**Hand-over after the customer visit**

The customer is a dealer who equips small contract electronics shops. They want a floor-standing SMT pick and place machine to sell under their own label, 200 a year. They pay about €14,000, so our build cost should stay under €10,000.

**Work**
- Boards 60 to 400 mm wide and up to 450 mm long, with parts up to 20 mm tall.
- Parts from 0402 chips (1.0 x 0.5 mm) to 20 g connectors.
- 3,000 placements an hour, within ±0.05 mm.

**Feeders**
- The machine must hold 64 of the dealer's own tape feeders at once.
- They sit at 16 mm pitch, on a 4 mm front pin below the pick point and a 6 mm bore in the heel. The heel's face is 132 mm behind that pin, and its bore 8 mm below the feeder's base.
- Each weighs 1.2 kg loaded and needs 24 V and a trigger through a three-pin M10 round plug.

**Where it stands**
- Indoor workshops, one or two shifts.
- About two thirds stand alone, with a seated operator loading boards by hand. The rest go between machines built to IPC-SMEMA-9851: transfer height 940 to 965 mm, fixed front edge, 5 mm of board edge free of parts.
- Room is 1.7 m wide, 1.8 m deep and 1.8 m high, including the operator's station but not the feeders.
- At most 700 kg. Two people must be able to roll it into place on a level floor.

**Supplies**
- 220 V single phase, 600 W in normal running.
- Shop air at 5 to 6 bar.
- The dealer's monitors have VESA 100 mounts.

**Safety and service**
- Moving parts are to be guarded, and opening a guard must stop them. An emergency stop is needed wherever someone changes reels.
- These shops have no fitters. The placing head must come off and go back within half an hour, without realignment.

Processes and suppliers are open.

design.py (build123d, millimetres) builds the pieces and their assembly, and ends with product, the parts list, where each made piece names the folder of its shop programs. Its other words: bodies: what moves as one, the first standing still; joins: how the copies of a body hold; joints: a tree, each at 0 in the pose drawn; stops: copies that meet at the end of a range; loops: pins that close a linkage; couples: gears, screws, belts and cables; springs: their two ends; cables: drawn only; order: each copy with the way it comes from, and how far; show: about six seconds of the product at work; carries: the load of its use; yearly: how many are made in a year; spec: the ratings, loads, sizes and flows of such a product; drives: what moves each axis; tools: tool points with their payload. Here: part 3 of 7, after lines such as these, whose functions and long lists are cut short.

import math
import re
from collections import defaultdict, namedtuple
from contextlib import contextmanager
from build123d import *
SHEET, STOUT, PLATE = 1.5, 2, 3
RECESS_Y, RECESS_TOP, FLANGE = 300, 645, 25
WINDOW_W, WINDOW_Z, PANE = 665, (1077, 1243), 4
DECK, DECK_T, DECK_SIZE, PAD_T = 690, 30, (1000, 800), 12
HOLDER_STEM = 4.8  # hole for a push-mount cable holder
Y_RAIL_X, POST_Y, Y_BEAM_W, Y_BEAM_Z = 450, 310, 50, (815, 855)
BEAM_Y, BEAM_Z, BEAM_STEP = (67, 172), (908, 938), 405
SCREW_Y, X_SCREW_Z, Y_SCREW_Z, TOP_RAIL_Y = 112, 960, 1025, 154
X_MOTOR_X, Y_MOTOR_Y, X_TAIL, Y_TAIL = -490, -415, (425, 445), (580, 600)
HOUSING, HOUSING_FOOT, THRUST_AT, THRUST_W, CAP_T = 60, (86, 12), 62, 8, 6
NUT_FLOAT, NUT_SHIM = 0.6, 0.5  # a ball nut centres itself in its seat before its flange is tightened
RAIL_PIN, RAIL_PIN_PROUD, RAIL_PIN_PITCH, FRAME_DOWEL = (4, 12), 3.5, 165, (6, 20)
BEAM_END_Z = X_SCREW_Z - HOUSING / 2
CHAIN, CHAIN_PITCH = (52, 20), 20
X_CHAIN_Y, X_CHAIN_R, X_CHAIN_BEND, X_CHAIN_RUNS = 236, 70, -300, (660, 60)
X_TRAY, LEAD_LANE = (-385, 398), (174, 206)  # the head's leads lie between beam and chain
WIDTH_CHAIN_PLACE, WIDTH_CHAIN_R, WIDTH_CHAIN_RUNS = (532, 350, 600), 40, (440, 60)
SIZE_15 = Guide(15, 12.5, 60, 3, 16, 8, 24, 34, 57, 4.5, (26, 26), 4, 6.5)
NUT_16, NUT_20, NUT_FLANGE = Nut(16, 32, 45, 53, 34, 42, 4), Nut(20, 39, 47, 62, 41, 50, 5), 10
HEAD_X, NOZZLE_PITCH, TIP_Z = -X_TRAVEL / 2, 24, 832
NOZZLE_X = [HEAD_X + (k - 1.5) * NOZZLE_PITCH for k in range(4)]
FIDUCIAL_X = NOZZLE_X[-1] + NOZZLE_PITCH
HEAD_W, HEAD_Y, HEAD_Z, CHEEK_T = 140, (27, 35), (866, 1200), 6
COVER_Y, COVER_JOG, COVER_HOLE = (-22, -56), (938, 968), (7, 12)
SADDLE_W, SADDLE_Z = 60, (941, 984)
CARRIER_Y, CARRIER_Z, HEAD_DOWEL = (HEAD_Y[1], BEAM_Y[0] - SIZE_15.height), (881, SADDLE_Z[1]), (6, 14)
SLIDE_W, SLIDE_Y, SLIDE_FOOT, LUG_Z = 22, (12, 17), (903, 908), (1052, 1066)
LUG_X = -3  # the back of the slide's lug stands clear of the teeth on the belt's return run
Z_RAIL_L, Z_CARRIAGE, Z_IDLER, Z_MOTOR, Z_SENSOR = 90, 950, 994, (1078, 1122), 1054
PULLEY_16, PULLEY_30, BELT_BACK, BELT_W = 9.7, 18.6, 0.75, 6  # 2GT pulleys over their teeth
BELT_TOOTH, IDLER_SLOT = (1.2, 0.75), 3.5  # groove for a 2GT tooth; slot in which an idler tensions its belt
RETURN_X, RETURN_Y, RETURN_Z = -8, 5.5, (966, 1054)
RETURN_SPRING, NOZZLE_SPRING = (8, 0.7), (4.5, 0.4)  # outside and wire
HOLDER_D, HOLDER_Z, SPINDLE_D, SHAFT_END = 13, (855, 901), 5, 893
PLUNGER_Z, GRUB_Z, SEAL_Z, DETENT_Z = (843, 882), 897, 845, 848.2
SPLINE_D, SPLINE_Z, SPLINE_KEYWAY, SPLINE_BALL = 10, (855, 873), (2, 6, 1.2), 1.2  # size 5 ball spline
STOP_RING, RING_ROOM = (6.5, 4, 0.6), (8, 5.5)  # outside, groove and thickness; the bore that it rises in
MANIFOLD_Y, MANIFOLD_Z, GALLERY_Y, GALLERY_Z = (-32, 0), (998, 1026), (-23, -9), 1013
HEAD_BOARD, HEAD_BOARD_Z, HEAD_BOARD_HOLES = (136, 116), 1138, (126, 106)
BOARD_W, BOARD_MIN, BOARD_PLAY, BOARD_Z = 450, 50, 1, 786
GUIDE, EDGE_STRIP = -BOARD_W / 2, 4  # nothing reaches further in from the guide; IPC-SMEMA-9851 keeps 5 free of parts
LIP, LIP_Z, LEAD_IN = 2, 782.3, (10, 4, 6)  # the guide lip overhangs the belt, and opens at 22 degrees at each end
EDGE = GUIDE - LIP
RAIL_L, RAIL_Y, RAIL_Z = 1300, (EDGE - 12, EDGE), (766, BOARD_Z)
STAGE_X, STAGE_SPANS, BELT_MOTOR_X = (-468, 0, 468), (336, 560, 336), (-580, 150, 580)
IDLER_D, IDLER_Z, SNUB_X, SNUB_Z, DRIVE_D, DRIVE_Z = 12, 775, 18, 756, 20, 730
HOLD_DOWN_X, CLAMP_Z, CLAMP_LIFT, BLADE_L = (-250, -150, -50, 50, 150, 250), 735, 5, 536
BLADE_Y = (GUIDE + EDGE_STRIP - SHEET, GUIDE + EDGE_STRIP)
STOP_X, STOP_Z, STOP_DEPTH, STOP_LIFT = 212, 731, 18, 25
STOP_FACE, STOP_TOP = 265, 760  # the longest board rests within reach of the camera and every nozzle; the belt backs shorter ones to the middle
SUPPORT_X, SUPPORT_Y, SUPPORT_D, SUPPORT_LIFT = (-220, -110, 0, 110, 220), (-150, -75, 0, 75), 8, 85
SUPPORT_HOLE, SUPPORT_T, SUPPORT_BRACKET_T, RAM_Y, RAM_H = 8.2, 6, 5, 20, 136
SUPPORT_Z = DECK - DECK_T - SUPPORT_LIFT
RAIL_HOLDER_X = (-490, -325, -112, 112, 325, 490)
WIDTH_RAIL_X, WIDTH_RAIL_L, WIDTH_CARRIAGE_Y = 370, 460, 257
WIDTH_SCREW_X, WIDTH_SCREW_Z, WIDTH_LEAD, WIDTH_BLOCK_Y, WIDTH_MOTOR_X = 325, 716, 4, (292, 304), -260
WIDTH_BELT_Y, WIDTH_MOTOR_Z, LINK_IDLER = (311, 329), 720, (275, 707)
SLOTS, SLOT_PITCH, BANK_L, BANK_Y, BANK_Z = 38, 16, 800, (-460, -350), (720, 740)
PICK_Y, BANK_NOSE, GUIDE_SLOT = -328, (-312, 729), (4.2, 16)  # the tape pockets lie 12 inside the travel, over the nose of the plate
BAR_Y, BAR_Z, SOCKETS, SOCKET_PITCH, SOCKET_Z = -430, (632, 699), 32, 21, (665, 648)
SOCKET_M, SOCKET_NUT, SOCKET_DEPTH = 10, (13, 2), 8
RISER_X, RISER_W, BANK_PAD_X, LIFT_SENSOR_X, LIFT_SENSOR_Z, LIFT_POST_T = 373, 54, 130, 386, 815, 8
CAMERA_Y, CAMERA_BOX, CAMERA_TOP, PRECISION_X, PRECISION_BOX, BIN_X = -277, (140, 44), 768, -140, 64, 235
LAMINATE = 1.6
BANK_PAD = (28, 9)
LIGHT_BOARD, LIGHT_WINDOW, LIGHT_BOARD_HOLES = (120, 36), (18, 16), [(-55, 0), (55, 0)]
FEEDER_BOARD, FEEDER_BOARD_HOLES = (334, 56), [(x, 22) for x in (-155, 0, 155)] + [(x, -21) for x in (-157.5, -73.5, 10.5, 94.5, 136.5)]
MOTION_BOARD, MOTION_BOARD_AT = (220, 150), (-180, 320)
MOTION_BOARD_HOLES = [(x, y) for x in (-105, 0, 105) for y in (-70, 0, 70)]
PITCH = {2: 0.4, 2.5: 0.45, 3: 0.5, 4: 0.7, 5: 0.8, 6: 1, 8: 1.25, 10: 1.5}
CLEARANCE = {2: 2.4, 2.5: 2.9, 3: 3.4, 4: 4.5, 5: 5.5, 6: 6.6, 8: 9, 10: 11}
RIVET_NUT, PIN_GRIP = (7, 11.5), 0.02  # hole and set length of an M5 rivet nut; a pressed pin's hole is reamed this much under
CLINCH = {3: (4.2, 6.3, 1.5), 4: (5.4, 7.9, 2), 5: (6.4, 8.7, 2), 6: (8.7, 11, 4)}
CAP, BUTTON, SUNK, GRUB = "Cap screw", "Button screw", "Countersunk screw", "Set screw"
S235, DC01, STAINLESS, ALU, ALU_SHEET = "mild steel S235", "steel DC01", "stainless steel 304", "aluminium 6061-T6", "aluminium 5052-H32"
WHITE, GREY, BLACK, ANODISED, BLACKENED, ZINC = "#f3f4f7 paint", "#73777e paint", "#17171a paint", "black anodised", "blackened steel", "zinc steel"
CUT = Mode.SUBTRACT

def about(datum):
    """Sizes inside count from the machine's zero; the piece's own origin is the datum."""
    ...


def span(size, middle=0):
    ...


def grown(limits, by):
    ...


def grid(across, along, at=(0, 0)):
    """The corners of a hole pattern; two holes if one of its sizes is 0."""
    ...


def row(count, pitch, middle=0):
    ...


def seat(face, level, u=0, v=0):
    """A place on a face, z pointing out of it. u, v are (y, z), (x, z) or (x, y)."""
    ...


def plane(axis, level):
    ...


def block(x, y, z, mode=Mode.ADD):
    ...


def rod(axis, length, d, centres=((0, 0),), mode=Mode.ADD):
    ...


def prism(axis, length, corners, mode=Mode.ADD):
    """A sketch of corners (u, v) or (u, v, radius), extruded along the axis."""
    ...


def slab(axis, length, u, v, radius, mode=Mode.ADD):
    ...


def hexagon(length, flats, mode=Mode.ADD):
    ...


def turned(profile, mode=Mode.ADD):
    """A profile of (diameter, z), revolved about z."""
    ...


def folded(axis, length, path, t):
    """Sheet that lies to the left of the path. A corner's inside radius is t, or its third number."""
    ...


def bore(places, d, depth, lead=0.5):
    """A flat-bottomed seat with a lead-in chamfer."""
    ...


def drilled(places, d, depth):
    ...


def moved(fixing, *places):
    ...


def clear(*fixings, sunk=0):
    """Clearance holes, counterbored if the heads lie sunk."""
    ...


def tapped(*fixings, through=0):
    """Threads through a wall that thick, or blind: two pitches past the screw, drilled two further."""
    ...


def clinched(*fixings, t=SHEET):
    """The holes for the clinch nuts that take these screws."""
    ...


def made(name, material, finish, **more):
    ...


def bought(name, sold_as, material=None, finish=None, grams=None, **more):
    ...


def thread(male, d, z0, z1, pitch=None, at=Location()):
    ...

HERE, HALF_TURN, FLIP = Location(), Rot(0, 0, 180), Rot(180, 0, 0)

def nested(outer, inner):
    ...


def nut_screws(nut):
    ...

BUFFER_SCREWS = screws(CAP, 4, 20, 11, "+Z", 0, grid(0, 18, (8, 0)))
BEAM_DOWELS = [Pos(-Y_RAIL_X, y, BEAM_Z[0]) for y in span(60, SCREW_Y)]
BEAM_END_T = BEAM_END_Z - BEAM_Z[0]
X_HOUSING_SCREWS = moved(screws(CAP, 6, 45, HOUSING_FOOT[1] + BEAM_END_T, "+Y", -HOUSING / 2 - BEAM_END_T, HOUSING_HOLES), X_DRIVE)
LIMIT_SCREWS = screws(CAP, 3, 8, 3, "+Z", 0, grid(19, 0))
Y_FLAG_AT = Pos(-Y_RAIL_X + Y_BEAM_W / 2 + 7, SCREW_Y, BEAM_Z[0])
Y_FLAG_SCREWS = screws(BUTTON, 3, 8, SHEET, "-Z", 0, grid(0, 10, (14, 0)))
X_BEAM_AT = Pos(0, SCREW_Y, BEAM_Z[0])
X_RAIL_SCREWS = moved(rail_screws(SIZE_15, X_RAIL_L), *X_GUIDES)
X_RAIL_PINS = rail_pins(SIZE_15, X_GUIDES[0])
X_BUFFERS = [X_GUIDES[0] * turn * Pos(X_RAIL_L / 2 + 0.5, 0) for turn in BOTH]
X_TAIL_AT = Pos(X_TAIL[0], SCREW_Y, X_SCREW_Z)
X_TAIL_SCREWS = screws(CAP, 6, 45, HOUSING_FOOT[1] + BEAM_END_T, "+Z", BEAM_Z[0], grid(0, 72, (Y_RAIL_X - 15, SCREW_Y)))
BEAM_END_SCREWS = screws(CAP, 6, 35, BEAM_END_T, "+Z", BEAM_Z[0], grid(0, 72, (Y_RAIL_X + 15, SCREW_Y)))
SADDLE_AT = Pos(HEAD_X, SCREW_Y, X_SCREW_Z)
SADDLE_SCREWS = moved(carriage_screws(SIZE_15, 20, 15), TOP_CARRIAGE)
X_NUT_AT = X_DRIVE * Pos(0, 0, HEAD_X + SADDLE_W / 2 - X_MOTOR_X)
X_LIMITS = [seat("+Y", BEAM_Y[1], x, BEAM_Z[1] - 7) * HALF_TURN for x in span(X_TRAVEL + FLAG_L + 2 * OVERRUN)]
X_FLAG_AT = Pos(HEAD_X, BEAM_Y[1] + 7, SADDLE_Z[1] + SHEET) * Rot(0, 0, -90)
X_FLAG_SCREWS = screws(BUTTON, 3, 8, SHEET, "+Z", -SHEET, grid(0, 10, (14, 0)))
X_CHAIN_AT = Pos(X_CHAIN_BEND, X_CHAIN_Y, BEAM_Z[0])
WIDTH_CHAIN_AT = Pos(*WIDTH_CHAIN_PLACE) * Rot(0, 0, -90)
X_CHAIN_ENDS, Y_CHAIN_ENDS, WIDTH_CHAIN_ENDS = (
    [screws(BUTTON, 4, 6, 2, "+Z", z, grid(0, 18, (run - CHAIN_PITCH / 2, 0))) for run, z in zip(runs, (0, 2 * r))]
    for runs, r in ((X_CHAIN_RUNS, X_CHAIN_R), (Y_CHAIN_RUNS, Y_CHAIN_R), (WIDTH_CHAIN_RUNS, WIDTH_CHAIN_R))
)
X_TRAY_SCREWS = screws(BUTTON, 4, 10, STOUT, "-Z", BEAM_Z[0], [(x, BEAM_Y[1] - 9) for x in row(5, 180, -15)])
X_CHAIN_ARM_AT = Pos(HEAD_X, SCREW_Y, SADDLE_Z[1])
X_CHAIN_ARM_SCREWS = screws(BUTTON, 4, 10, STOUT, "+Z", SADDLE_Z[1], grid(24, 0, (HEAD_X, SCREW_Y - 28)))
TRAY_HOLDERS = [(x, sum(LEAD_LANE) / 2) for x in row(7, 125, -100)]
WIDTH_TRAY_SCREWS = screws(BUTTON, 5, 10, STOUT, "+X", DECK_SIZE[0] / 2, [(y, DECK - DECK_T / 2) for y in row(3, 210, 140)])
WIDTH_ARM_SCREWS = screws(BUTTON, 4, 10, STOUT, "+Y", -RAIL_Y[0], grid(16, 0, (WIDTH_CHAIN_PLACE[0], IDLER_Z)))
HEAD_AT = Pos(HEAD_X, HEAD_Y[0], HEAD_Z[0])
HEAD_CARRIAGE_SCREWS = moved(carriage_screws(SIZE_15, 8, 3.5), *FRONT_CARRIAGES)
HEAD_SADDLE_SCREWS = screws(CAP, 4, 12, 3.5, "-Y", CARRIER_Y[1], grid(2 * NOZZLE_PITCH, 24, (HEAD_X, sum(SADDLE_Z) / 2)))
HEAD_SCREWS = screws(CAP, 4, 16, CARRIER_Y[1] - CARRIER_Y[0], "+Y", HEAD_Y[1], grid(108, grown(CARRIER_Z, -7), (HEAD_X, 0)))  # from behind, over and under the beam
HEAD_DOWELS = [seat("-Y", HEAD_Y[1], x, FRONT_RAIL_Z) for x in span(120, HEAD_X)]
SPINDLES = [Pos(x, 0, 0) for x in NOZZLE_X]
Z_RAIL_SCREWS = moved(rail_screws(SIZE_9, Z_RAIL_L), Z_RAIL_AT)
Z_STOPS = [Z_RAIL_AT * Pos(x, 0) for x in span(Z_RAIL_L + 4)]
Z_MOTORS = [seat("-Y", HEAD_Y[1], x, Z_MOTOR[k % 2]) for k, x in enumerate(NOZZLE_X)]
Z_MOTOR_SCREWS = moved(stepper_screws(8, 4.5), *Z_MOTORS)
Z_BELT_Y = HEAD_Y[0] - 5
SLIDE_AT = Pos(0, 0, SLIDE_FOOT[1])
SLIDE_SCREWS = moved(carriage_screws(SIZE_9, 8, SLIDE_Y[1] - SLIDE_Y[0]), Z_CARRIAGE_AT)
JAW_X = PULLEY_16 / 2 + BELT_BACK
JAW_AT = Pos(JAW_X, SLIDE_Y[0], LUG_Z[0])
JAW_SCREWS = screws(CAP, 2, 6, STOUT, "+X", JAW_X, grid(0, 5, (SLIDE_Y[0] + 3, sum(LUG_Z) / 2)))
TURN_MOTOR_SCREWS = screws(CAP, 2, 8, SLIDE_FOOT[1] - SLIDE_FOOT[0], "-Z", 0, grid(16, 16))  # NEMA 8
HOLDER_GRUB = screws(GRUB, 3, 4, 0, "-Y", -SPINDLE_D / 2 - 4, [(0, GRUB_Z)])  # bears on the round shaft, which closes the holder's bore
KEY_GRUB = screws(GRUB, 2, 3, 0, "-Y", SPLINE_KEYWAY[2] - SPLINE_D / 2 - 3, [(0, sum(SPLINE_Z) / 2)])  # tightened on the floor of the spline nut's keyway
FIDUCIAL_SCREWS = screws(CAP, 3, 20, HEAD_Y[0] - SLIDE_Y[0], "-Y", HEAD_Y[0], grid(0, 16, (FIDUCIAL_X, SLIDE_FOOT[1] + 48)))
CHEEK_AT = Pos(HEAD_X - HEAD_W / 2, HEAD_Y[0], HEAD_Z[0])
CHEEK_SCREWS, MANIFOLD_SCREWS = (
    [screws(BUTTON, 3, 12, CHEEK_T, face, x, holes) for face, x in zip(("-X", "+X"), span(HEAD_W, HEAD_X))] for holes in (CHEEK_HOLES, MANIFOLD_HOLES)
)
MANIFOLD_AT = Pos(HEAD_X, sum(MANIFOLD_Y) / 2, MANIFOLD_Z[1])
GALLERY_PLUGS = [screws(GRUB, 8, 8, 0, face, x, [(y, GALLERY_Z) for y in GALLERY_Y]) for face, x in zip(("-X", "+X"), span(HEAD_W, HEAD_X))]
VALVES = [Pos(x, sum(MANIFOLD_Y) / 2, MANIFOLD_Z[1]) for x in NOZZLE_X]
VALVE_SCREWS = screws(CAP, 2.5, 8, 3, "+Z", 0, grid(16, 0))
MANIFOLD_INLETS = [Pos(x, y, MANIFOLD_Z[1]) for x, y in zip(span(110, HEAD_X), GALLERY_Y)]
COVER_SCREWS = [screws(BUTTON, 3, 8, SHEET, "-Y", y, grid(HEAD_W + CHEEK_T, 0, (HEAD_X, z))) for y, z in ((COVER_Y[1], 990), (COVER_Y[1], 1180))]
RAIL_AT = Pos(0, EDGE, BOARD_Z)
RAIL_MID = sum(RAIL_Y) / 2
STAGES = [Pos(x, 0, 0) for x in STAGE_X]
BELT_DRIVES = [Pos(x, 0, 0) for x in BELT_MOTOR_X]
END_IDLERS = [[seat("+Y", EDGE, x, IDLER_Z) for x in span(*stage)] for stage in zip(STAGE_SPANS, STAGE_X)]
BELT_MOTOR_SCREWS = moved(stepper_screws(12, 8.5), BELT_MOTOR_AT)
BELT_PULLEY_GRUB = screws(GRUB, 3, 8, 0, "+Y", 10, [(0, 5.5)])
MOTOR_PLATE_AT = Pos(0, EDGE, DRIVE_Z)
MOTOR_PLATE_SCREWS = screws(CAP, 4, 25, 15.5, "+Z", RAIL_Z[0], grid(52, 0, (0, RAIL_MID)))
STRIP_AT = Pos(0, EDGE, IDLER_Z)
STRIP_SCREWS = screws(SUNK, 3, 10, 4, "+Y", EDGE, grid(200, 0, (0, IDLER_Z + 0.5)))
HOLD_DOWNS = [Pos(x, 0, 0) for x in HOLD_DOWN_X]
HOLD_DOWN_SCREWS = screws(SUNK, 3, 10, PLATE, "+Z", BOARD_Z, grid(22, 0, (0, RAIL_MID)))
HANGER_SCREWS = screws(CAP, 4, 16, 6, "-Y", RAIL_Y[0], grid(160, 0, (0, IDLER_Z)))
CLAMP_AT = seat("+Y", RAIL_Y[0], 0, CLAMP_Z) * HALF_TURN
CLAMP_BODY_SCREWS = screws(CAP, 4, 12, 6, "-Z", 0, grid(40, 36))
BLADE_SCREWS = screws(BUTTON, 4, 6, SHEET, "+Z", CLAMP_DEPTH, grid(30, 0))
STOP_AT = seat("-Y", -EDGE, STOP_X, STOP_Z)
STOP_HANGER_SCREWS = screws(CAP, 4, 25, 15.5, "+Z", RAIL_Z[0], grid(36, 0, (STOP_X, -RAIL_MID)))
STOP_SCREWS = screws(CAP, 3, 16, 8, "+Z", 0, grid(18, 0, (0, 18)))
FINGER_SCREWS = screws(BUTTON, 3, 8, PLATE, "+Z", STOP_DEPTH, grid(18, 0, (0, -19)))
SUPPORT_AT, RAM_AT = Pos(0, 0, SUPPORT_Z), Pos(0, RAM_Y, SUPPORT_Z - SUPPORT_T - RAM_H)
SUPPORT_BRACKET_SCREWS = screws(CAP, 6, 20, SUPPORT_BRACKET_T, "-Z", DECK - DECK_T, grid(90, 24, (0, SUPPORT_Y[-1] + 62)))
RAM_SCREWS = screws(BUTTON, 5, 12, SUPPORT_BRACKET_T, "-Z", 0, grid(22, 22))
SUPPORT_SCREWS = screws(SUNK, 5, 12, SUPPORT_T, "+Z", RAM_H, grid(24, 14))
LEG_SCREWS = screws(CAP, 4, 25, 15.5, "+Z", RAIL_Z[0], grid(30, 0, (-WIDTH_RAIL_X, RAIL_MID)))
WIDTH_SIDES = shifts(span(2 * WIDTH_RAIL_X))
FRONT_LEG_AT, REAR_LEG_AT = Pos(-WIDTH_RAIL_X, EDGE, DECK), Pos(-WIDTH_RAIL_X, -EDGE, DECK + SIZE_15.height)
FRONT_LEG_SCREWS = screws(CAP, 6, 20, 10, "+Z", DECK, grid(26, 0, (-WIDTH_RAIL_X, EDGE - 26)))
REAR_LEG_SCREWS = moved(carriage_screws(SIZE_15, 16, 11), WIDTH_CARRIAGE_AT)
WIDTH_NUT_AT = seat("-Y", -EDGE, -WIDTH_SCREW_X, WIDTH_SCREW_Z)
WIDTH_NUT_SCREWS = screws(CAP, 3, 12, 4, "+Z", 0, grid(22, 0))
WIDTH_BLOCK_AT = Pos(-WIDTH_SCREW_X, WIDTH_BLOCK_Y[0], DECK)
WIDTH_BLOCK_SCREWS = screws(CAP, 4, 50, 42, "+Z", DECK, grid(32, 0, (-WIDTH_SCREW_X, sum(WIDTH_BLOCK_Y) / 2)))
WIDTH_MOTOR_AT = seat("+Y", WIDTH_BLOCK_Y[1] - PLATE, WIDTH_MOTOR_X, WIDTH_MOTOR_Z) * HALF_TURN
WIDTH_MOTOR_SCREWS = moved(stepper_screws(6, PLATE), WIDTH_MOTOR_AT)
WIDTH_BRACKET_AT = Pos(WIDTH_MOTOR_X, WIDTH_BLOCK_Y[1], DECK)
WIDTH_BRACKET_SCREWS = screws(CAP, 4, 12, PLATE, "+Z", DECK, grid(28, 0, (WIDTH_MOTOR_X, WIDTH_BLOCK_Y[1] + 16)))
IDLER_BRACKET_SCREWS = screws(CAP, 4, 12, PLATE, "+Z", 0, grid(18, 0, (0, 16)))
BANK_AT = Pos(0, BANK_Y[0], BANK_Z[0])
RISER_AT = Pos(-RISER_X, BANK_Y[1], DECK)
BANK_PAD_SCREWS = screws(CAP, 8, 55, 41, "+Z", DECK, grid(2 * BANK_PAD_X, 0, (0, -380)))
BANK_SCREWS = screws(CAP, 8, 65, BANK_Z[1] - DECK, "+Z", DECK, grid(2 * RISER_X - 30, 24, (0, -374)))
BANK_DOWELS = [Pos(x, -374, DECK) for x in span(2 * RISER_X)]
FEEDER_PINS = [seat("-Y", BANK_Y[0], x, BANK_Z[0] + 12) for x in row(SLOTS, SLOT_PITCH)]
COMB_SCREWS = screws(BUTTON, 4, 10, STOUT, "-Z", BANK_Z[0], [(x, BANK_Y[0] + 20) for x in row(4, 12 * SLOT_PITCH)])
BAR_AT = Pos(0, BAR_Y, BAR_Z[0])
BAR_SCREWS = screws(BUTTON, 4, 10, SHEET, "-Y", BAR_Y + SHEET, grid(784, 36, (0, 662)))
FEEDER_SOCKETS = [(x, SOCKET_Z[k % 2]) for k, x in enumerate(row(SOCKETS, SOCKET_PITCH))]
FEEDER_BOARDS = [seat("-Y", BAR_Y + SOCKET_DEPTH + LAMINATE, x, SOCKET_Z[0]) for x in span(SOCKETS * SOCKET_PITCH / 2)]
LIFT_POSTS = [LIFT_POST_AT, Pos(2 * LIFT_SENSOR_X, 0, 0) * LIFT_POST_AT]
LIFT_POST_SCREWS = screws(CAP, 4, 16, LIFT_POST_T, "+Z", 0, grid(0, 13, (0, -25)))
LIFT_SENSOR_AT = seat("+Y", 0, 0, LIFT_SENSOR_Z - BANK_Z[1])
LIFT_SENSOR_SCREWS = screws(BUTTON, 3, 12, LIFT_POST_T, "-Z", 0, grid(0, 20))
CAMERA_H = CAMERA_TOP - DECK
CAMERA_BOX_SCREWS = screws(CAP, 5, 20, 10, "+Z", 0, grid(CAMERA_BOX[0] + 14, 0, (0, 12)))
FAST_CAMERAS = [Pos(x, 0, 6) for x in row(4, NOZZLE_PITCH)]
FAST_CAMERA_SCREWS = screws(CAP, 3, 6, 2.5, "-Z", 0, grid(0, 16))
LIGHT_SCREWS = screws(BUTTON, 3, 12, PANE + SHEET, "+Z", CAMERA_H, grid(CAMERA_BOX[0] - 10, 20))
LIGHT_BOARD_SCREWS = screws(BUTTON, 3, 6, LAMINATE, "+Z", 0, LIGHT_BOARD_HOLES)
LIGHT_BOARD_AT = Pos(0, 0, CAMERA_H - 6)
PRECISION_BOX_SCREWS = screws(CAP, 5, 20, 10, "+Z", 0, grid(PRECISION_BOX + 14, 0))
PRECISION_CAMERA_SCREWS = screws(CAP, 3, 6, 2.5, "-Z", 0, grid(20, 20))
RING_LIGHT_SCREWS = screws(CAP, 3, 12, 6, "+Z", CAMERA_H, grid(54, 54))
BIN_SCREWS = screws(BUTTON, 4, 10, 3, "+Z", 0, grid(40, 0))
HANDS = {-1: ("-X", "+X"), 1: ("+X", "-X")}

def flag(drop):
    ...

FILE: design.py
# ---------------------------------------------------------------- X axis


@made("X beam", ALU, ANODISED)
def make_x_beam():
    with BuildPart() as piece, about(X_BEAM_AT):
        block((X_MOTOR_X, Y_RAIL_X + Y_BEAM_W / 2), BEAM_Y, (BEAM_Z[0], BEAM_END_Z))
        block(2 * BEAM_STEP, BEAM_Y, BEAM_Z)
        clear(X_HOUSING_SCREWS, X_TAIL_SCREWS, BEAM_END_SCREWS)
        bore(nested(BEAM_DOWELS, [FLIP]), 5, BEAM_END_T, 0.3)  # dowelled at the driven end only; the other floats on its screws
        drilled(X_RAIL_PINS, RAIL_PIN[0] - PIN_GRIP, 10)
        tapped(X_RAIL_SCREWS, moved(BUFFER_SCREWS, *X_BUFFERS), moved(LIMIT_SCREWS, *X_LIMITS), X_TRAY_SCREWS, moved(Y_FLAG_SCREWS, Y_FLAG_AT))
    return piece.part


@made("X tail support", ALU, ANODISED)
def make_x_tail_support():
    low, (half, foot) = -HOUSING / 2, (HOUSING_FOOT[0] / 2, HOUSING_FOOT[1] - HOUSING / 2)
    with BuildPart() as piece:
        prism("X", (0, X_TAIL[1] - X_TAIL[0]), [(-half, low), (half, low), (half, foot), (22, foot, 7), (22, 20, 8), (-22, 20, 8), (-22, foot, 7), (-half, foot)])
        bore([seat("-X", 0)], 26, X_TAIL[1] - X_TAIL[0])
        with about(X_TAIL_AT):
            clear(X_TAIL_SCREWS)
    return piece.part


@made("Saddle", ALU, ANODISED)
def make_saddle():
    with BuildPart() as piece, about(SADDLE_AT):
        block(span(SADDLE_W, HEAD_X), (CARRIER_Y[1], TOP_RAIL_Y - SIZE_15.width / 2 - 1), SADDLE_Z)
        block(span(SADDLE_W, HEAD_X), (CARRIER_Y[1], BEAM_Y[1]), (BEAM_Z[1] + SIZE_15.height, SADDLE_Z[1]))
        bore([X_NUT_AT], NUT_16.d + NUT_FLOAT, SADDLE_W)
        clear(SADDLE_SCREWS, sunk=10)
        tapped(HEAD_SADDLE_SCREWS, moved(nut_screws(NUT_16), X_NUT_AT), X_CHAIN_ARM_SCREWS, moved(X_FLAG_SCREWS, X_FLAG_AT))
    return piece.part


@made("X flag", DC01, BLACK)
def make_x_flag():
    return flag(46)


@made("X chain tray", DC01, BLACK)
def make_x_chain_tray():
    rim, floor = X_CHAIN_Y + CHAIN[0] / 2 + 7, BEAM_Z[0] - STOUT
    with BuildPart() as piece, about(X_BEAM_AT):
        folded("X", X_TRAY, [(BEAM_Y[1] - 18, floor), (rim, floor), (rim, floor + 20)], STOUT)
        slab("Z", (floor, BEAM_Z[0]), (X_MOTOR_X, 0), LEAD_LANE, 4)
        rod("Z", (floor, BEAM_Z[0]), HOLDER_STEM, TRAY_HOLDERS, CUT)
        clear(X_TRAY_SCREWS)
        clinched(moved(X_CHAIN_ENDS[0], X_CHAIN_AT), t=STOUT)
    return piece.part


@made("X chain arm", DC01, BLACK)
def make_x_chain_arm():
    top, end, riser = BEAM_Z[0] + 2 * X_CHAIN_R, X_CHAIN_Y + 20, SCREW_Y + 16
    with BuildPart() as piece, about(X_CHAIN_ARM_AT):
        folded("X", span(SADDLE_W, HEAD_X), [(SCREW_Y - 38, SADDLE_Z[1]), (riser, SADDLE_Z[1]), (riser, top - STOUT), (end - CHAIN[0] - 4, top - STOUT)], STOUT)
        block((X_CHAIN_BEND, X_CHAIN_BEND + X_CHAIN_RUNS[1]), (riser + 20, end), (top - STOUT, top))
        clear(X_CHAIN_ARM_SCREWS)
        clinched(moved(X_CHAIN_ENDS[1], X_CHAIN_AT), t=STOUT)
    return piece.part


# ---------------------------------------------------------------- Head


@made("Head carrier", ALU, ANODISED)
def make_head_carrier():
    t = CARRIER_Y[1] - CARRIER_Y[0]
    with BuildPart() as piece, about(HEAD_AT):  # stays on the carriages when the head is taken off
        slab("Y", CARRIER_Y, span(HEAD_W - 4, HEAD_X), CARRIER_Z, 4)
        bore(HEAD_DOWELS, HEAD_DOWEL[0] - PIN_GRIP, t, 0.3)
        clear(HEAD_CARRIAGE_SCREWS, HEAD_SADDLE_SCREWS, sunk=t)
        clear(HEAD_SCREWS)
    return piece.part


@made("Head plate", ALU, ANODISED)
def make_head_plate():
    t = HEAD_Y[1] - HEAD_Y[0]
    with BuildPart() as piece, about(HEAD_AT):
        block(span(HEAD_W, HEAD_X), HEAD_Y, HEAD_Z)
        slab("Y", HEAD_Y, span(100, HEAD_X), (1152, 1188), 8, CUT)
        bore([at * Rot(180, 0, 0) for at in Z_MOTORS], 22, t)
        bore(nested(SPINDLES, Z_STOPS), 2.5 - PIN_GRIP, t, 0.3)
        bore(nested(HEAD_DOWELS, [FLIP]), HEAD_DOWEL[0], t, 0.3)
        clear(Z_MOTOR_SCREWS, sunk=t)
        tapped(moved(Z_RAIL_SCREWS, *SPINDLES), FIDUCIAL_SCREWS, HEAD_SCREWS, through=t)
        tapped(*CHEEK_SCREWS)
        for x in NOZZLE_X:
            slab("Y", HEAD_Y, span(IDLER_SLOT, x), (Z_IDLER - 4, Z_IDLER + 6), 1.7, CUT)
        rod("Y", HEAD_Y, 3, [(x + RETURN_X, RETURN_Z[1]) for x in NOZZLE_X], CUT)
        rod("Y", HEAD_Y, 3, grid(*HEAD_BOARD_HOLES, (HEAD_X, HEAD_BOARD_Z)), CUT)
        rod("Y", HEAD_Y, 5, [(x, Z_SENSOR) for x in NOZZLE_X], CUT)
        rod("Y", HEAD_Y, 12, [(FIDUCIAL_X, BEAM_Z[0] + 2 * X_CHAIN_R + CHAIN[1] / 2)], CUT)  # for the camera's lead
    return piece.part


def motor_foot(width):
    """The ledge that a 20 mm motor or camera stands on."""
    block(width, (-11, SLIDE_Y[0]), SLIDE_FOOT)
    rod("Z", SLIDE_FOOT, 15, mode=CUT)
    clear(moved(TURN_MOTOR_SCREWS, SLIDE_AT))


@made("Z slide", ALU, ANODISED)
def make_z_slide():
    half, shoulder = SLIDE_W / 2, RETURN_Z[0] + 5
    with BuildPart() as piece, about(SLIDE_AT):
        prism("Y", SLIDE_Y, [(-half, SLIDE_FOOT[0]), (half, SLIDE_FOOT[0]), (half, shoulder), (JAW_X, shoulder + 8, 8), (JAW_X, LUG_Z[1]), (LUG_X, LUG_Z[1]), (LUG_X, shoulder + 8, 8), (-half, shoulder)])
        block((LUG_X, JAW_X), (SLIDE_Y[1], Z_BELT_Y - 4.2), LUG_Z)
        block((LUG_X, PULLEY_16 / 2), (SLIDE_Y[1], HEAD_Y[0] - 1.5), LUG_Z)  # anvil of the belt clamp, and flag for the home sensor
        for z in row(6, 2, sum(LUG_Z) / 2):
            slab("X", (PULLEY_16 / 2 - BELT_TOOTH[1], JAW_X), (Z_BELT_Y - 3.8, HEAD_Y[0]), span(BELT_TOOTH[0], z), 0.55, CUT)
        motor_foot(SLIDE_W)
        clear(SLIDE_SCREWS)
        tapped(JAW_SCREWS)
        rod("Y", SLIDE_Y, 3, [(RETURN_X, RETURN_Z[0])], CUT)
    return piece.part


@made("Belt jaw", STAINLESS, STAINLESS)
def make_belt_jaw():
    with BuildPart() as piece, about(JAW_AT):
        slab("X", (JAW_X, JAW_X + STOUT), (SLIDE_Y[0] - 0.5, HEAD_Y[0] - 1.5), LUG_Z, 1)
        clear(JAW_SCREWS)
    return piece.part


@made("Nozzle holder", "brass C360", "nickel")
def make_nozzle_holder():
    low, high = HOLDER_Z
    with BuildPart() as piece, about(Pos(0, 0, low)):
        turned([(HOLDER_D - 1, low), (HOLDER_D, low + 0.5), (HOLDER_D, high - 0.5), (HOLDER_D - 1, high)])
        bore([seat("+Z", high)], SPINDLE_D, high - low, 0.3)
        rod("Z", (low, SPLINE_Z[1] + RING_ROOM[1]), RING_ROOM[0], mode=CUT)
        bore([seat("-Z", low)], SPLINE_D, SPLINE_Z[1] - low, 0.3)
        for grub in (HOLDER_GRUB, KEY_GRUB):
            rod("Y", (-HOLDER_D, 0), grub.m, [(0, grub.seats[0].position.Z)], CUT)
    return piece.part


@made("Return spring", "spring steel", "steel")
def make_return_spring():
    outside, wire = RETURN_SPRING
    return ring(outside, outside - 2 * wire, RETURN_Z[1] - RETURN_Z[0] - 3)


@made("Nozzle spring", "spring steel", "steel")
def make_nozzle_spring():
    outside, wire = NOZZLE_SPRING
    return ring(outside, outside - 2 * wire, SHAFT_END - PLUNGER_Z[1])


@made("Camera bracket", ALU, ANODISED)
def make_camera_bracket():
    with BuildPart() as piece, about(SLIDE_AT):
        block(20, (SLIDE_Y[0], HEAD_Y[0]), (SLIDE_FOOT[0], SLIDE_FOOT[1] + 63))
        motor_foot(20)
        clear(moved(FIDUCIAL_SCREWS, Pos(-FIDUCIAL_X, 0, 0)))
    return piece.part


COVER_LINE = [(COVER_Y[0], HEAD_Z[0]), (COVER_Y[0], COVER_JOG[0]), (COVER_Y[1], COVER_JOG[1]), (COVER_Y[1], HEAD_Z[1]), (HEAD_Y[1], HEAD_Z[1])]


@made("Head cheek", ALU, ANODISED)
def make_head_cheek():
    x = (HEAD_X - HEAD_W / 2 - CHEEK_T, HEAD_X - HEAD_W / 2)
    outline = [(COVER_Y[0] + 1, HEAD_Z[0]), (COVER_Y[0] + 1, COVER_JOG[0] + 1, 8), (COVER_Y[1], COVER_JOG[1] + 2, 4), (COVER_Y[1], HEAD_Z[1], 4)]
    with BuildPart() as piece, about(CHEEK_AT):
        prism("X", x, outline + [(HEAD_Y[1], HEAD_Z[1]), (HEAD_Y[1], HEAD_Z[0])])
        slab("X", x, (-42, 2), (1060, 1150), 10, CUT)  # way for the head's leads and hoses
        clear(CHEEK_SCREWS[0], MANIFOLD_SCREWS[0])
        tapped(*COVER_SCREWS)
    return piece.part


@made("Head cover", ALU_SHEET, BLACK)
def make_head_cover():
    d, pitch = COVER_HOLE
    lower = [(x, z) for x in row(11, pitch, HEAD_X) for z in row(5, pitch - 1, 901)]
    upper = [(x, 985 + k * pitch) for k, count in enumerate((3, 5, 7, 5, 3)) for x in row(count, pitch, HEAD_X)]
    with BuildPart() as piece, about(HEAD_AT):
        folded("X", span(HEAD_W + 2 * CHEEK_T + 3, HEAD_X), COVER_LINE, SHEET)
        rod("Y", (COVER_Y[1] - SHEET, 0), d, lower + upper, CUT)
        clear(*COVER_SCREWS)
    return piece.part


@made("Manifold", ALU, "aluminium")
def make_manifold():
    with BuildPart() as piece, about(MANIFOLD_AT):  # one gallery for vacuum, one for blow-off air
        block(span(HEAD_W, HEAD_X), MANIFOLD_Y, MANIFOLD_Z)
        rod("X", span(HEAD_W, HEAD_X), 8 - PITCH[8], [(y, GALLERY_Z) for y in GALLERY_Y], CUT)
        tapped(*GALLERY_PLUGS, through=10.5)
        rod("Z", (GALLERY_Z, MANIFOLD_Z[1]), 2.4, [(x, y) for x in NOZZLE_X for y in GALLERY_Y], CUT)
        with Locations(*MANIFOLD_INLETS):
            turned([(5 - PITCH[5], GALLERY_Z - MANIFOLD_Z[1]), (5 - PITCH[5], -6), (5, -6), (5, 0)], CUT)
        tapped(*MANIFOLD_SCREWS, moved(VALVE_SCREWS, *VALVES))
    return piece.part


def board(size, holes):
    with BuildPart() as piece:
        block(*size, (0, LAMINATE))
        rod("Z", (0, LAMINATE), 3.2, holes, CUT)
    return piece.part


@made("Head board", "FR4", "green plastic")
def make_head_board():
    return board(HEAD_BOARD, grid(*HEAD_BOARD_HOLES))


@made("Motion board", "FR4", "green plastic")
def make_motion_board():
    return board(MOTION_BOARD, MOTION_BOARD_HOLES)


@made("Feeder board", "FR4", "green plastic")
def make_feeder_board():
    return board(FEEDER_BOARD, FEEDER_BOARD_HOLES)


# ---------------------------------------------------------------- Conveyor


@made("Conveyor rail", ALU, ANODISED)
def make_conveyor_rail():
    with BuildPart() as piece, about(RAIL_AT):
        block(RAIL_L, RAIL_Y, RAIL_Z)
        block(RAIL_L, (EDGE, GUIDE), (LIP_Z, BOARD_Z))
        for s in HANDS:
            end = s * RAIL_L / 2
            prism("Z", (BOARD_Z - LEAD_IN[2], BOARD_Z), [(end - s * LEAD_IN[0], GUIDE), (end, GUIDE - LEAD_IN[1]), (end, GUIDE)][::s], CUT)
        clear(moved(MOTOR_PLATE_SCREWS, *BELT_DRIVES), moved(LEG_SCREWS, *WIDTH_SIDES), moved(STOP_HANGER_SCREWS, HALF_TURN), sunk=5)
        tapped(moved(HOLD_DOWN_SCREWS, *HOLD_DOWNS))
        tapped(moved(STRIP_SCREWS, *STAGES), HANGER_SCREWS, moved(WIDTH_ARM_SCREWS, HALF_TURN), through=RAIL_Y[1] - RAIL_Y[0])
        rod("Y", RAIL_Y, 4, [(at.position.X, IDLER_Z) for ends in END_IDLERS for at in ends], CUT)
        rod("Y", RAIL_Y, HOLDER_STEM, [(x, IDLER_Z) for x in RAIL_HOLDER_X], CUT)
    return piece.part


def belt_strip(length):
    with BuildPart() as piece, about(STRIP_AT):
        slab("Y", (EDGE, EDGE + STRIP_SCREWS.grip), length - 20, (IDLER_Z - 5, IDLER_Z + IDLER_D / 2), 2)
        clear(STRIP_SCREWS)
    return piece.part


@made("Belt strip", STAINLESS, STAINLESS)
def make_belt_strip():
    return belt_strip(STAGE_SPANS[0])


@made("Placing belt strip", STAINLESS, STAINLESS)
def make_placing_belt_strip():
    return belt_strip(STAGE_SPANS[1])


@made("Belt motor plate", ALU, ANODISED)
def make_belt_motor_plate():
    with BuildPart() as piece, about(MOTOR_PLATE_AT):
        prism("Y", RAIL_Y, [(-32, DRIVE_Z - 24, 6), (32, DRIVE_Z - 24, 6), (32, RAIL_Z[0]), (-32, RAIL_Z[0])])
        bore([seat("-Y", RAIL_Y[0], 0, DRIVE_Z)], 22, RAIL_Y[1] - RAIL_Y[0])
        rod("Y", RAIL_Y, 4, grid(2 * SNUB_X, 0, (0, SNUB_Z)), CUT)
        clear(BELT_MOTOR_SCREWS, sunk=5)
        tapped(MOTOR_PLATE_SCREWS)
    return piece.part


@made("Belt pulley", ALU, "aluminium")
def make_belt_pulley():
    rim = DRIVE_D + 2
    with BuildPart() as piece:
        turned([(DRIVE_D - 0.6, -2), (DRIVE_D, -1.7), (DRIVE_D, 1.8), (rim, 2.8), (rim, 9), (rim - 1, 9.5)])
        turned([(5.6, -2), (5, -1.7), (5, 9.2), (5.6, 9.5)], CUT)
        rod("Y", (0, rim), BELT_PULLEY_GRUB.m, [(0, BELT_PULLEY_GRUB.seats[0].position.Z)], CUT)
    return piece.part


@made("Hold down plate", STAINLESS, STAINLESS)
def make_hold_down_plate():
    with BuildPart() as piece, about(RAIL_AT):
        slab("Z", (BOARD_Z, BOARD_Z + PLATE), 42, (RAIL_Y[0] - 1, GUIDE + EDGE_STRIP), 3)
        clear(HOLD_DOWN_SCREWS)
    return piece.part


@made("Clamp hanger", ALU, ANODISED)
def make_clamp_hanger():
    with BuildPart() as piece, about(RAIL_AT):
        slab("Y", (RAIL_Y[0] - HANGER_SCREWS.grip, RAIL_Y[0]), 200, (CLAMP_Z - 30, BOARD_Z - 1), 4)
        slab("Y", (RAIL_Y[0] - HANGER_SCREWS.grip, RAIL_Y[0]), (-85, -35), (CLAMP_Z + 18, RAIL_Z[0]), 3, CUT)
        slab("Y", (RAIL_Y[0] - HANGER_SCREWS.grip, RAIL_Y[0]), (35, 85), (CLAMP_Z + 18, RAIL_Z[0]), 3, CUT)
        clear(HANGER_SCREWS, moved(CLAMP_BODY_SCREWS, CLAMP_AT))
    return piece.part


@made("Clamp blade", DC01, BLACKENED)
def make_clamp_blade():
    top = BOARD_Z - CLAMP_LIFT
    half = [(30, CLAMP_Z - 12, 3), (30, top - 36, 5), (120, top - 16, 5), (BLADE_L / 2, top - 15, 2), (BLADE_L / 2, top, 1)]
    with BuildPart() as piece, about(RAIL_AT):
        prism("Y", BLADE_Y, half + [(-u, v, r) for u, v, r in half[::-1]])
        clear(moved(BLADE_SCREWS, CLAMP_AT))
    return piece.part


@made("Stop hanger", ALU, ANODISED)
def make_stop_hanger():
    with BuildPart() as piece, about(Pos(STOP_X, -EDGE, RAIL_Z[0])):
        block(span(48, STOP_X), (-EDGE, -RAIL_Y[0]), (DRIVE_Z, RAIL_Z[0]))
        tapped(STOP_HANGER_SCREWS)
        tapped(moved(STOP_SCREWS, STOP_AT), through=RAIL_Y[1] - RAIL_Y[0])
    return piece.part


@made("Stop finger", DC01, BLACKENED)
def make_stop_finger():
    back, root, low, knee, edge = -EDGE - STOP_DEPTH, STOP_X - 14, STOP_Z - 26, STOP_Z - 12, STOP_FACE + 12
    with BuildPart() as piece, about(Pos(STOP_X, -EDGE, STOP_Z)):
        prism("Y", (back - PLATE, back), [(root, low, 2), (edge, low, 6), (edge, STOP_TOP, 2), (STOP_FACE, STOP_TOP, 0.5), (STOP_FACE, knee, 6), (root, knee, 2)])
        clear(moved(FINGER_SCREWS, STOP_AT))
    return piece.part


@made("Support plate", ALU, "aluminium")
def make_support_plate():
    with BuildPart() as piece, about(SUPPORT_AT):  # rises against the deck's underside, and lifts the pins that stand in the deck's holes
        slab("Z", (SUPPORT_Z - SUPPORT_T, SUPPORT_Z), *(grown((holes[0], holes[-1]), 15) for holes in (SUPPORT_X, SUPPORT_Y)), 10)
        clear(moved(SUPPORT_SCREWS, RAM_AT))
    return piece.part


@made("Support bracket", S235, ZINC)
def make_support_bracket():
    t, y = SUPPORT_BRACKET_T, SUPPORT_Y[-1] + 30
    low, high = RAM_AT.position.Z - t, DECK - DECK_T - t
    with BuildPart() as piece, about(RAM_AT):
        folded("X", 120, [(RAM_Y - 22, low), (y, low), (y, high), (y + 56, high)], t)
        clear(SUPPORT_BRACKET_SCREWS, moved(RAM_SCREWS, RAM_AT))
    return piece.part


@made("Width chain tray", DC01, BLACK)
def make_width_chain_tray():
    x, y, z = WIDTH_CHAIN_PLACE
    wall, rim, floor = DECK_SIZE[0] / 2, x + CHAIN[0] / 2 + 7, z - STOUT
    with BuildPart() as piece, about(Pos(x, y, z)):
        folded("Y", (y - WIDTH_CHAIN_RUNS[0], y + 20), [(wall, DECK - 5), (wall, floor), (rim, floor), (rim, floor + 20)], STOUT)
        clear(WIDTH_TRAY_SCREWS)
        clinched(moved(WIDTH_CHAIN_ENDS[0], WIDTH_CHAIN_AT), t=STOUT)
    return piece.part


@made("Width chain arm", DC01, BLACK)
def make_width_chain_arm():
    x, y, z = WIDTH_CHAIN_PLACE
    wall, floor = -RAIL_Y[0], z + 2 * WIDTH_CHAIN_R - STOUT
    with BuildPart() as piece, about(Pos(x, y, z)):
        folded("X", span(30, x), [(wall, BOARD_Z - 2), (wall, floor), (y - WIDTH_CHAIN_RUNS[1] + CHAIN_PITCH, floor)], STOUT)
        clear(WIDTH_ARM_SCREWS)
        clinched(moved(WIDTH_CHAIN_ENDS[1], WIDTH_CHAIN_AT), t=STOUT)
    return piece.part


LEG_SPAN = (-WIDTH_RAIL_X - 24, 20 - WIDTH_SCREW_X)

@made("Left fixed leg", ALU, ANODISED)
def make_left_fixed_leg():
    with BuildPart() as piece, about(FRONT_LEG_AT):
        block(LEG_SPAN, RAIL_Y, (DECK, RAIL_Z[0]))
        block(span(48, -WIDTH_RAIL_X), (EDGE - 36, EDGE), (DECK, DECK + FRONT_LEG_SCREWS.grip))
        bore([seat("+Y", EDGE, -WIDTH_SCREW_X, WIDTH_SCREW_Z)], 22, 7)
        rod("Y", RAIL_Y, 17, [(-WIDTH_SCREW_X, WIDTH_SCREW_Z)], CUT)
        clear(FRONT_LEG_SCREWS)
        tapped(LEG_SCREWS)
    return piece.part


@made("Right fixed leg", ALU, ANODISED)
def make_right_fixed_leg():
    left = make_left_fixed_leg()
    with BuildPart() as piece:
        mirror(left, about=Plane.YZ)
    return piece.part


@made("Left moving leg", ALU, ANODISED)
def make_left_moving_leg():
    (left, right), seat_z, step, low = LEG_SPAN, DECK + SIZE_15.height, -WIDTH_SCREW_X - 20, WIDTH_SCREW_Z - 14
    with BuildPart() as piece, about(REAR_LEG_AT):
        prism("Y", (-EDGE, -RAIL_Y[0]), [(left, seat_z), (step, seat_z, 7), (step, low), (right, low), (right, RAIL_Z[0]), (left, RAIL_Z[0])])
        block((left, 18 - WIDTH_RAIL_X), (-EDGE, WIDTH_CARRIAGE_Y + 19), (seat_z, seat_z + REAR_LEG_SCREWS.grip))
        bore([WIDTH_NUT_AT], 15, RAIL_Y[1] - RAIL_Y[0])
        clear(REAR_LEG_SCREWS)
        tapped(moved(LEG_SCREWS, Pos(0, -2 * RAIL_MID, 0)))
        tapped(moved(WIDTH_NUT_SCREWS, WIDTH_NUT_AT), through=RAIL_Y[1] - RAIL_Y[0])
    return piece.part


@made("Right moving leg", ALU, ANODISED)
def make_right_moving_leg():
    left = make_left_moving_leg()
    with BuildPart() as piece:
        mirror(left, about=Plane.YZ)
    return piece.part


@made("Width bearing block", ALU, ANODISED)
def make_width_bearing_block():
    with BuildPart() as piece, about(WIDTH_BLOCK_AT):
        block(span(42, -WIDTH_SCREW_X), WIDTH_BLOCK_Y, (DECK, DECK + WIDTH_BLOCK_SCREWS.grip))
        bore([seat("-Y", WIDTH_BLOCK_Y[0], -WIDTH_SCREW_X, WIDTH_SCREW_Z)], 22, 7)
        rod("Y", WIDTH_BLOCK_Y, 17, [(-WIDTH_SCREW_X, WIDTH_SCREW_Z)], CUT)
        clear(WIDTH_BLOCK_SCREWS)
    return piece.part


@made("Width motor bracket", DC01, ZINC)
def make_width_motor_bracket():
    _, face, z = WIDTH_MOTOR_AT.position
    with BuildPart() as piece, about(WIDTH_BRACKET_AT):
        folded("X", span(46, WIDTH_MOTOR_X), [(face, z + 23), (face, DECK), (face + 28, DECK)], PLATE)
        rod("Y", (face, face + PLATE), 22.6, [(WIDTH_MOTOR_X, z)], CUT)
        clear(WIDTH_MOTOR_SCREWS)
        with Locations(*WIDTH_BRACKET_SCREWS.seats):
            slab("Z", (-PLATE, 0), 9, CLEARANCE[4], 2.2, CUT)  # the motor slides to tension its belt
    return piece.part


@made("Idler bracket", DC01, ZINC)
def make_idler_bracket():
    h = LINK_IDLER[1] - DECK
    with BuildPart() as piece:
        folded("X", 32, [(-PLATE, h + 11), (-PLATE, 0), (23, 0)], PLATE)
        slab("Y", (-PLATE, 0), IDLER_SLOT, span(12, h), 1.7, CUT)
        clear(IDLER_BRACKET_SCREWS)
    return piece.part


# ---------------------------------------------------------------- Feeder banks and cameras


@made("Feeder plate", ALU, ANODISED)
def make_feeder_plate():
    with BuildPart() as piece, about(BANK_AT):
        block(BANK_L, BANK_Y, BANK_Z)
        block(BANK_L, (BANK_Y[1], BANK_NOSE[0]), (BANK_NOSE[1], BANK_Z[1]))
        drilled(FEEDER_PINS, 6 - PIN_GRIP, 12)
        with BuildSketch(plane("Z", BANK_Z[1] - BANK_Z[0])):  # a feeder's front pin drops into its slot and slides home as its heel goes onto the dowel
            with Locations(*((x, PICK_Y - GUIDE_SLOT[1] / 2 - BANK_Y[0]) for x in row(SLOTS, SLOT_PITCH))):
                SlotCenterToCenter(GUIDE_SLOT[1], GUIDE_SLOT[0], rotation=90)
        extrude(amount=BANK_NOSE[1] - BANK_Z[1], mode=CUT)
        bore(nested(BANK_DOWELS, [Pos(0, 0, BANK_Z[1] - DECK)]), FRAME_DOWEL[0], BANK_Z[1] - BANK_Z[0], 0.3)
        clear(BANK_SCREWS)
        clear(BANK_PAD_SCREWS, sunk=10)
        tapped(COMB_SCREWS, moved(LIFT_POST_SCREWS, *LIFT_POSTS))
    return piece.part


@made("Bank riser", ALU, ANODISED)
def make_bank_riser():
    front, nose = BAR_Y + SHEET, -DECK_SIZE[1] / 2 - 3
    with BuildPart() as piece, about(RISER_AT):
        block(span(RISER_W, -RISER_X), (front, BANK_Y[1]), (DECK, BANK_Z[0]))
        block(span(RISER_W, -RISER_X), (front, nose), (BAR_Z[0] + 3, DECK))
        clear(moved(BANK_SCREWS, HERE, Pos(-2 * RISER_X, 0, 0)))  # drilled for either end of the bank
        bore([BANK_DOWELS[0] * Pos(0, 0, BANK_Z[0] - DECK)], FRAME_DOWEL[0], BANK_Z[0] - DECK, 0.3)
        tapped(moved(BAR_SCREWS, HERE, Pos(-2 * RISER_X, 0, 0)))
    return piece.part


@made("Bank pad", ALU, ANODISED)
def make_bank_pad():
    (d, hole), h = BANK_PAD, BANK_Z[0] - DECK
    with BuildPart() as piece:
        turned([(d - 1, 0), (d, 0.5), (d, h - 0.5), (d - 1, h)])
        rod("Z", (0, h), hole, mode=CUT)
    return piece.part


@made("Latch comb", DC01, BLACKENED)
def make_latch_comb():
    front, low = BANK_Y[0] - 2, BANK_Z[0] - 20
    with BuildPart() as piece, about(BANK_AT):
        folded("X", SLOTS * SLOT_PITCH - 7, [(front + 30, BANK_Z[0]), (front, BANK_Z[0]), (front, low)], STOUT)
        with Locations(*(Pos(x, 0, 0) for x in row(SLOTS - 1, SLOT_PITCH))):
            slab("Y", (front, front + STOUT), 7, (low - 5, low + 11), 3, CUT)
        clear(COMB_SCREWS)
    return piece.part


@made("Socket bar", DC01, WHITE)
def make_socket_bar():
    face, (low, high) = (BAR_Y, BAR_Y + SHEET), BAR_Z
    with BuildPart() as piece, about(BAR_AT):
        folded("X", 2 * RISER_X - RISER_W - 2, [(BAR_Y + FLANGE, high), (BAR_Y, high), (BAR_Y, low), (BAR_Y + FLANGE, low)], SHEET)
        slab("Y", face, BANK_L, grown(BAR_Z, -4), 2)
        rod("Y", face, SOCKET_M + 0.4, FEEDER_SOCKETS, CUT)
        with Locations(*(Pos(s * x, 0, 0) for s in HANDS for x in (359, 370))):
            slab("Y", face, 4, (649, 679), 1.5, CUT)
        with Locations(*FEEDER_BOARDS):
            rod("Z", (0, 10), 4.2, FEEDER_BOARD_HOLES, CUT)
        clear(BAR_SCREWS)
    return piece.part


@made("Lift sensor post", ALU, "aluminium")
def make_lift_sensor_post():
    t = LIFT_POST_T
    with BuildPart() as piece:
        prism("X", 14, [(-38, 0), (0, 0), (0, 98), (-t, 98), (-t, t, 6), (-38, t)])
        clear(LIFT_POST_SCREWS, moved(LIFT_SENSOR_SCREWS, LIFT_SENSOR_AT))
    return piece.part


@made("Camera housing", ALU, ANODISED)
def make_camera_housing():
    with BuildPart() as piece:
        block(*CAMERA_BOX, (0, CAMERA_H))
        block(CAMERA_BOX[0] + 28, CAMERA_BOX[1], (0, CAMERA_BOX_SCREWS.grip))
        slab("Z", (LIGHT_BOARD_AT.position.Z, CAMERA_H), LIGHT_BOARD[0] + 3, LIGHT_BOARD[1] + 3, 3.5, CUT)
        slab("Y", CAMERA_BOX[1], 110, (6, CAMERA_H - 16), 7, CUT)
        with Locations(*(Pos(x, 0, 0) for x in row(4, NOZZLE_PITCH))):
            slab("Z", (CAMERA_H - 16, CAMERA_H), *LIGHT_WINDOW, 3.5, CUT)
            slab("Z", (0, 6), 13, 7, 3.4, CUT)  # passes the camera's plug
        clear(CAMERA_BOX_SCREWS)
        clear(moved(FAST_CAMERA_SCREWS, *FAST_CAMERAS), sunk=4)
        tapped(LIGHT_SCREWS, moved(LIGHT_BOARD_SCREWS, LIGHT_BOARD_AT))
    return piece.part


def light_windows(t):
    with Locations(*(Pos(x, 0, 0) for x in row(4, NOZZLE_PITCH))):
        slab("Z", (0, t), *LIGHT_WINDOW, 2, CUT)


@made("Light board", "FR4", "white plastic")
def make_light_board():
    with BuildPart() as piece:
        block(*LIGHT_BOARD, (0, LAMINATE))
        light_windows(LAMINATE)
        rod("Z", (0, LAMINATE), 3.2, LIGHT_BOARD_HOLES, CUT)
    return piece.part


@made("Diffuser", "acrylic", "#ff4a2a plastic")
def make_diffuser():
    with BuildPart() as piece:
        slab("Z", (0, PANE), CAMERA_BOX[0], CAMERA_BOX[1] - 3, 2)
        light_windows(PANE)
        clear(moved(LIGHT_SCREWS, Pos(0, 0, -CAMERA_H)))
    return piece.part


@made("Camera shroud", DC01, BLACK)
def make_camera_shroud():
    y, top = CAMERA_BOX[1] / 2 + 0.5 + SHEET, CAMERA_H + PANE + SHEET
    with BuildPart() as piece:
        folded("X", CAMERA_BOX[0], [(y, top - 24), (y, top), (-y, top), (-y, 4)], SHEET)
        slab("Z", (top - SHEET, top), 112, 30, 5, CUT)
        clear(LIGHT_SCREWS)
    return piece.part


@made("Precision housing", ALU, ANODISED)
def make_precision_housing():
    with BuildPart() as piece:
        block(PRECISION_BOX, PRECISION_BOX, (0, CAMERA_H))
        block(PRECISION_BOX + 28, PRECISION_BOX, (0, PRECISION_BOX_SCREWS.grip))
        bore([Pos(0, 0, CAMERA_H)], 52, CAMERA_H - 6)
        rod("Z", (0, 6), 14, mode=CUT)
        clear(PRECISION_BOX_SCREWS)
        clear(moved(PRECISION_CAMERA_SCREWS, Pos(0, 0, 6)), sunk=4)
        tapped(RING_LIGHT_SCREWS)
    return piece.part


@made("Reject bin", ALU, ANODISED)
def make_reject_bin():
    with BuildPart() as piece:
        slab("Z", (0, 36), 80, 50, 10)
        slab("Z", (BIN_SCREWS.grip, 36), 72, 42, 7, CUT)
        clear(BIN_SCREWS)
    return piece.part


# ---------------------------------------------------------------- Bought: standard parts


def make_screw(kind, m, length):
    tip, key = min(0.12 * m, 0.6), {2: 1.5, 2.5: 2, 3: 2.5, 4: 3, 5: 4, 6: 5, 8: 6, 10: 8}[m]
    head = {2: 3.8, 2.5: 4.5, 3: 5.5, 4: 7, 5: 8.5, 6: 10, 8: 13, 10: 16}[m]
    dome = min(1.9 * m, 10.5)
    top, socket = {
        CAP: ([(m, 0), (head, 0), (head, 0.9 * m), (0.9 * head, m)], (key, 0.45 * m, m)),
        BUTTON: ([(m, 0), (dome, 0), (dome, 0.08 * m), (0.85 * dome, 0.3 * m), (0.5 * dome, 0.55 * m)], (0.75 * key, 0.2 * m, m)),
        SUNK: ([(m, -0.62 * m), (2.24 * m, 0)], (0.8 * key, -0.4 * m, 0)),
        GRUB: ([(m, 0)], (m / 2, -m / 2, 0)),
    }[kind]
    with BuildPart() as piece:
        turned([(m - 2 * tip, -length), (m, tip - length), *top])
        hexagon(socket[1:], socket[0], CUT)
    return piece.part


def ring(outside, inside, height):
    with BuildPart() as piece:
        rod("Z", (0, height), outside)
        rod("Z", (0, height), inside, mode=CUT)
    return piece.part


def make_nut(m, flats, height):
    with BuildPart() as piece:
        hexagon((0, height), flats)
        rod("Z", (0, height), m, mode=CUT)
    return piece.part


def make_clinch_nut(m):
    hole, body, height = CLINCH[m]
    with BuildPart() as piece:
        turned([(hole, -0.9), (hole, 0), (body, 0), (body, height)])
        rod("Z", (-1, height), m, mode=CUT)
    return piece.part


def make_pin(d, length):
    with BuildPart() as piece:
        turned([(0.8 * d, 0), (d, 0.15 * d), (d, length - 0.15 * d), (0.8 * d, length)])
    return piece.part


@bought("Weld stud", "weld stud ISO 13918 M5 x 12", S235, "steel", threads=[thread(True, 5, 1, 12)])
def make_weld_stud():
    with BuildPart() as piece:
        turned([(8, 0), (8, 1), (5, 1), (5, 11.5), (4, 12)])
    return piece.part


def make_diamond_pin():
    """Its upper half is relieved, and locates along x only."""
    d, length = FRAME_DOWEL
    with BuildPart() as piece:
        add(make_pin(d, length))
        with PolarLocations(0, 2):
            prism("Z", (length / 2, length), [(-d / 2, 0.8), (0, d / 2 - 0.5), (d / 2, 0.8), (d / 2, d), (-d / 2, d)], CUT)
    return piece.part


def make_cable_holder(width, height, stem):
    """A gated nylon frame on a ribbed stem, or without one on a self-adhesive base."""
    with BuildPart() as piece:
        slab("X", 6, width + 4, (0, height + 4), 1.5)
        if stem:
            rod("Z", (-stem, 0), HOLDER_STEM)
        else:
            slab("Z", (0, 1.5), 20, 20, 2)
        slab("X", 6, width, (2, height + 2), 1, CUT)
    return piece.part


def make_standoff(height):
    with BuildPart() as piece:
        hexagon((0, height), 5.5)
        rod("Z", (-6, 0), 3)
        rod("Z", (height - 6, height), 3, mode=CUT)
    return piece.part


def make_spring_post(height):
    with BuildPart() as piece:
        turned([(3, -5), (3, 0), (4.4, 0), (4.4, 2), (3, 2), (3, height + 2.6), (4, height + 2.6), (4, height + 3.6)])
    return piece.part
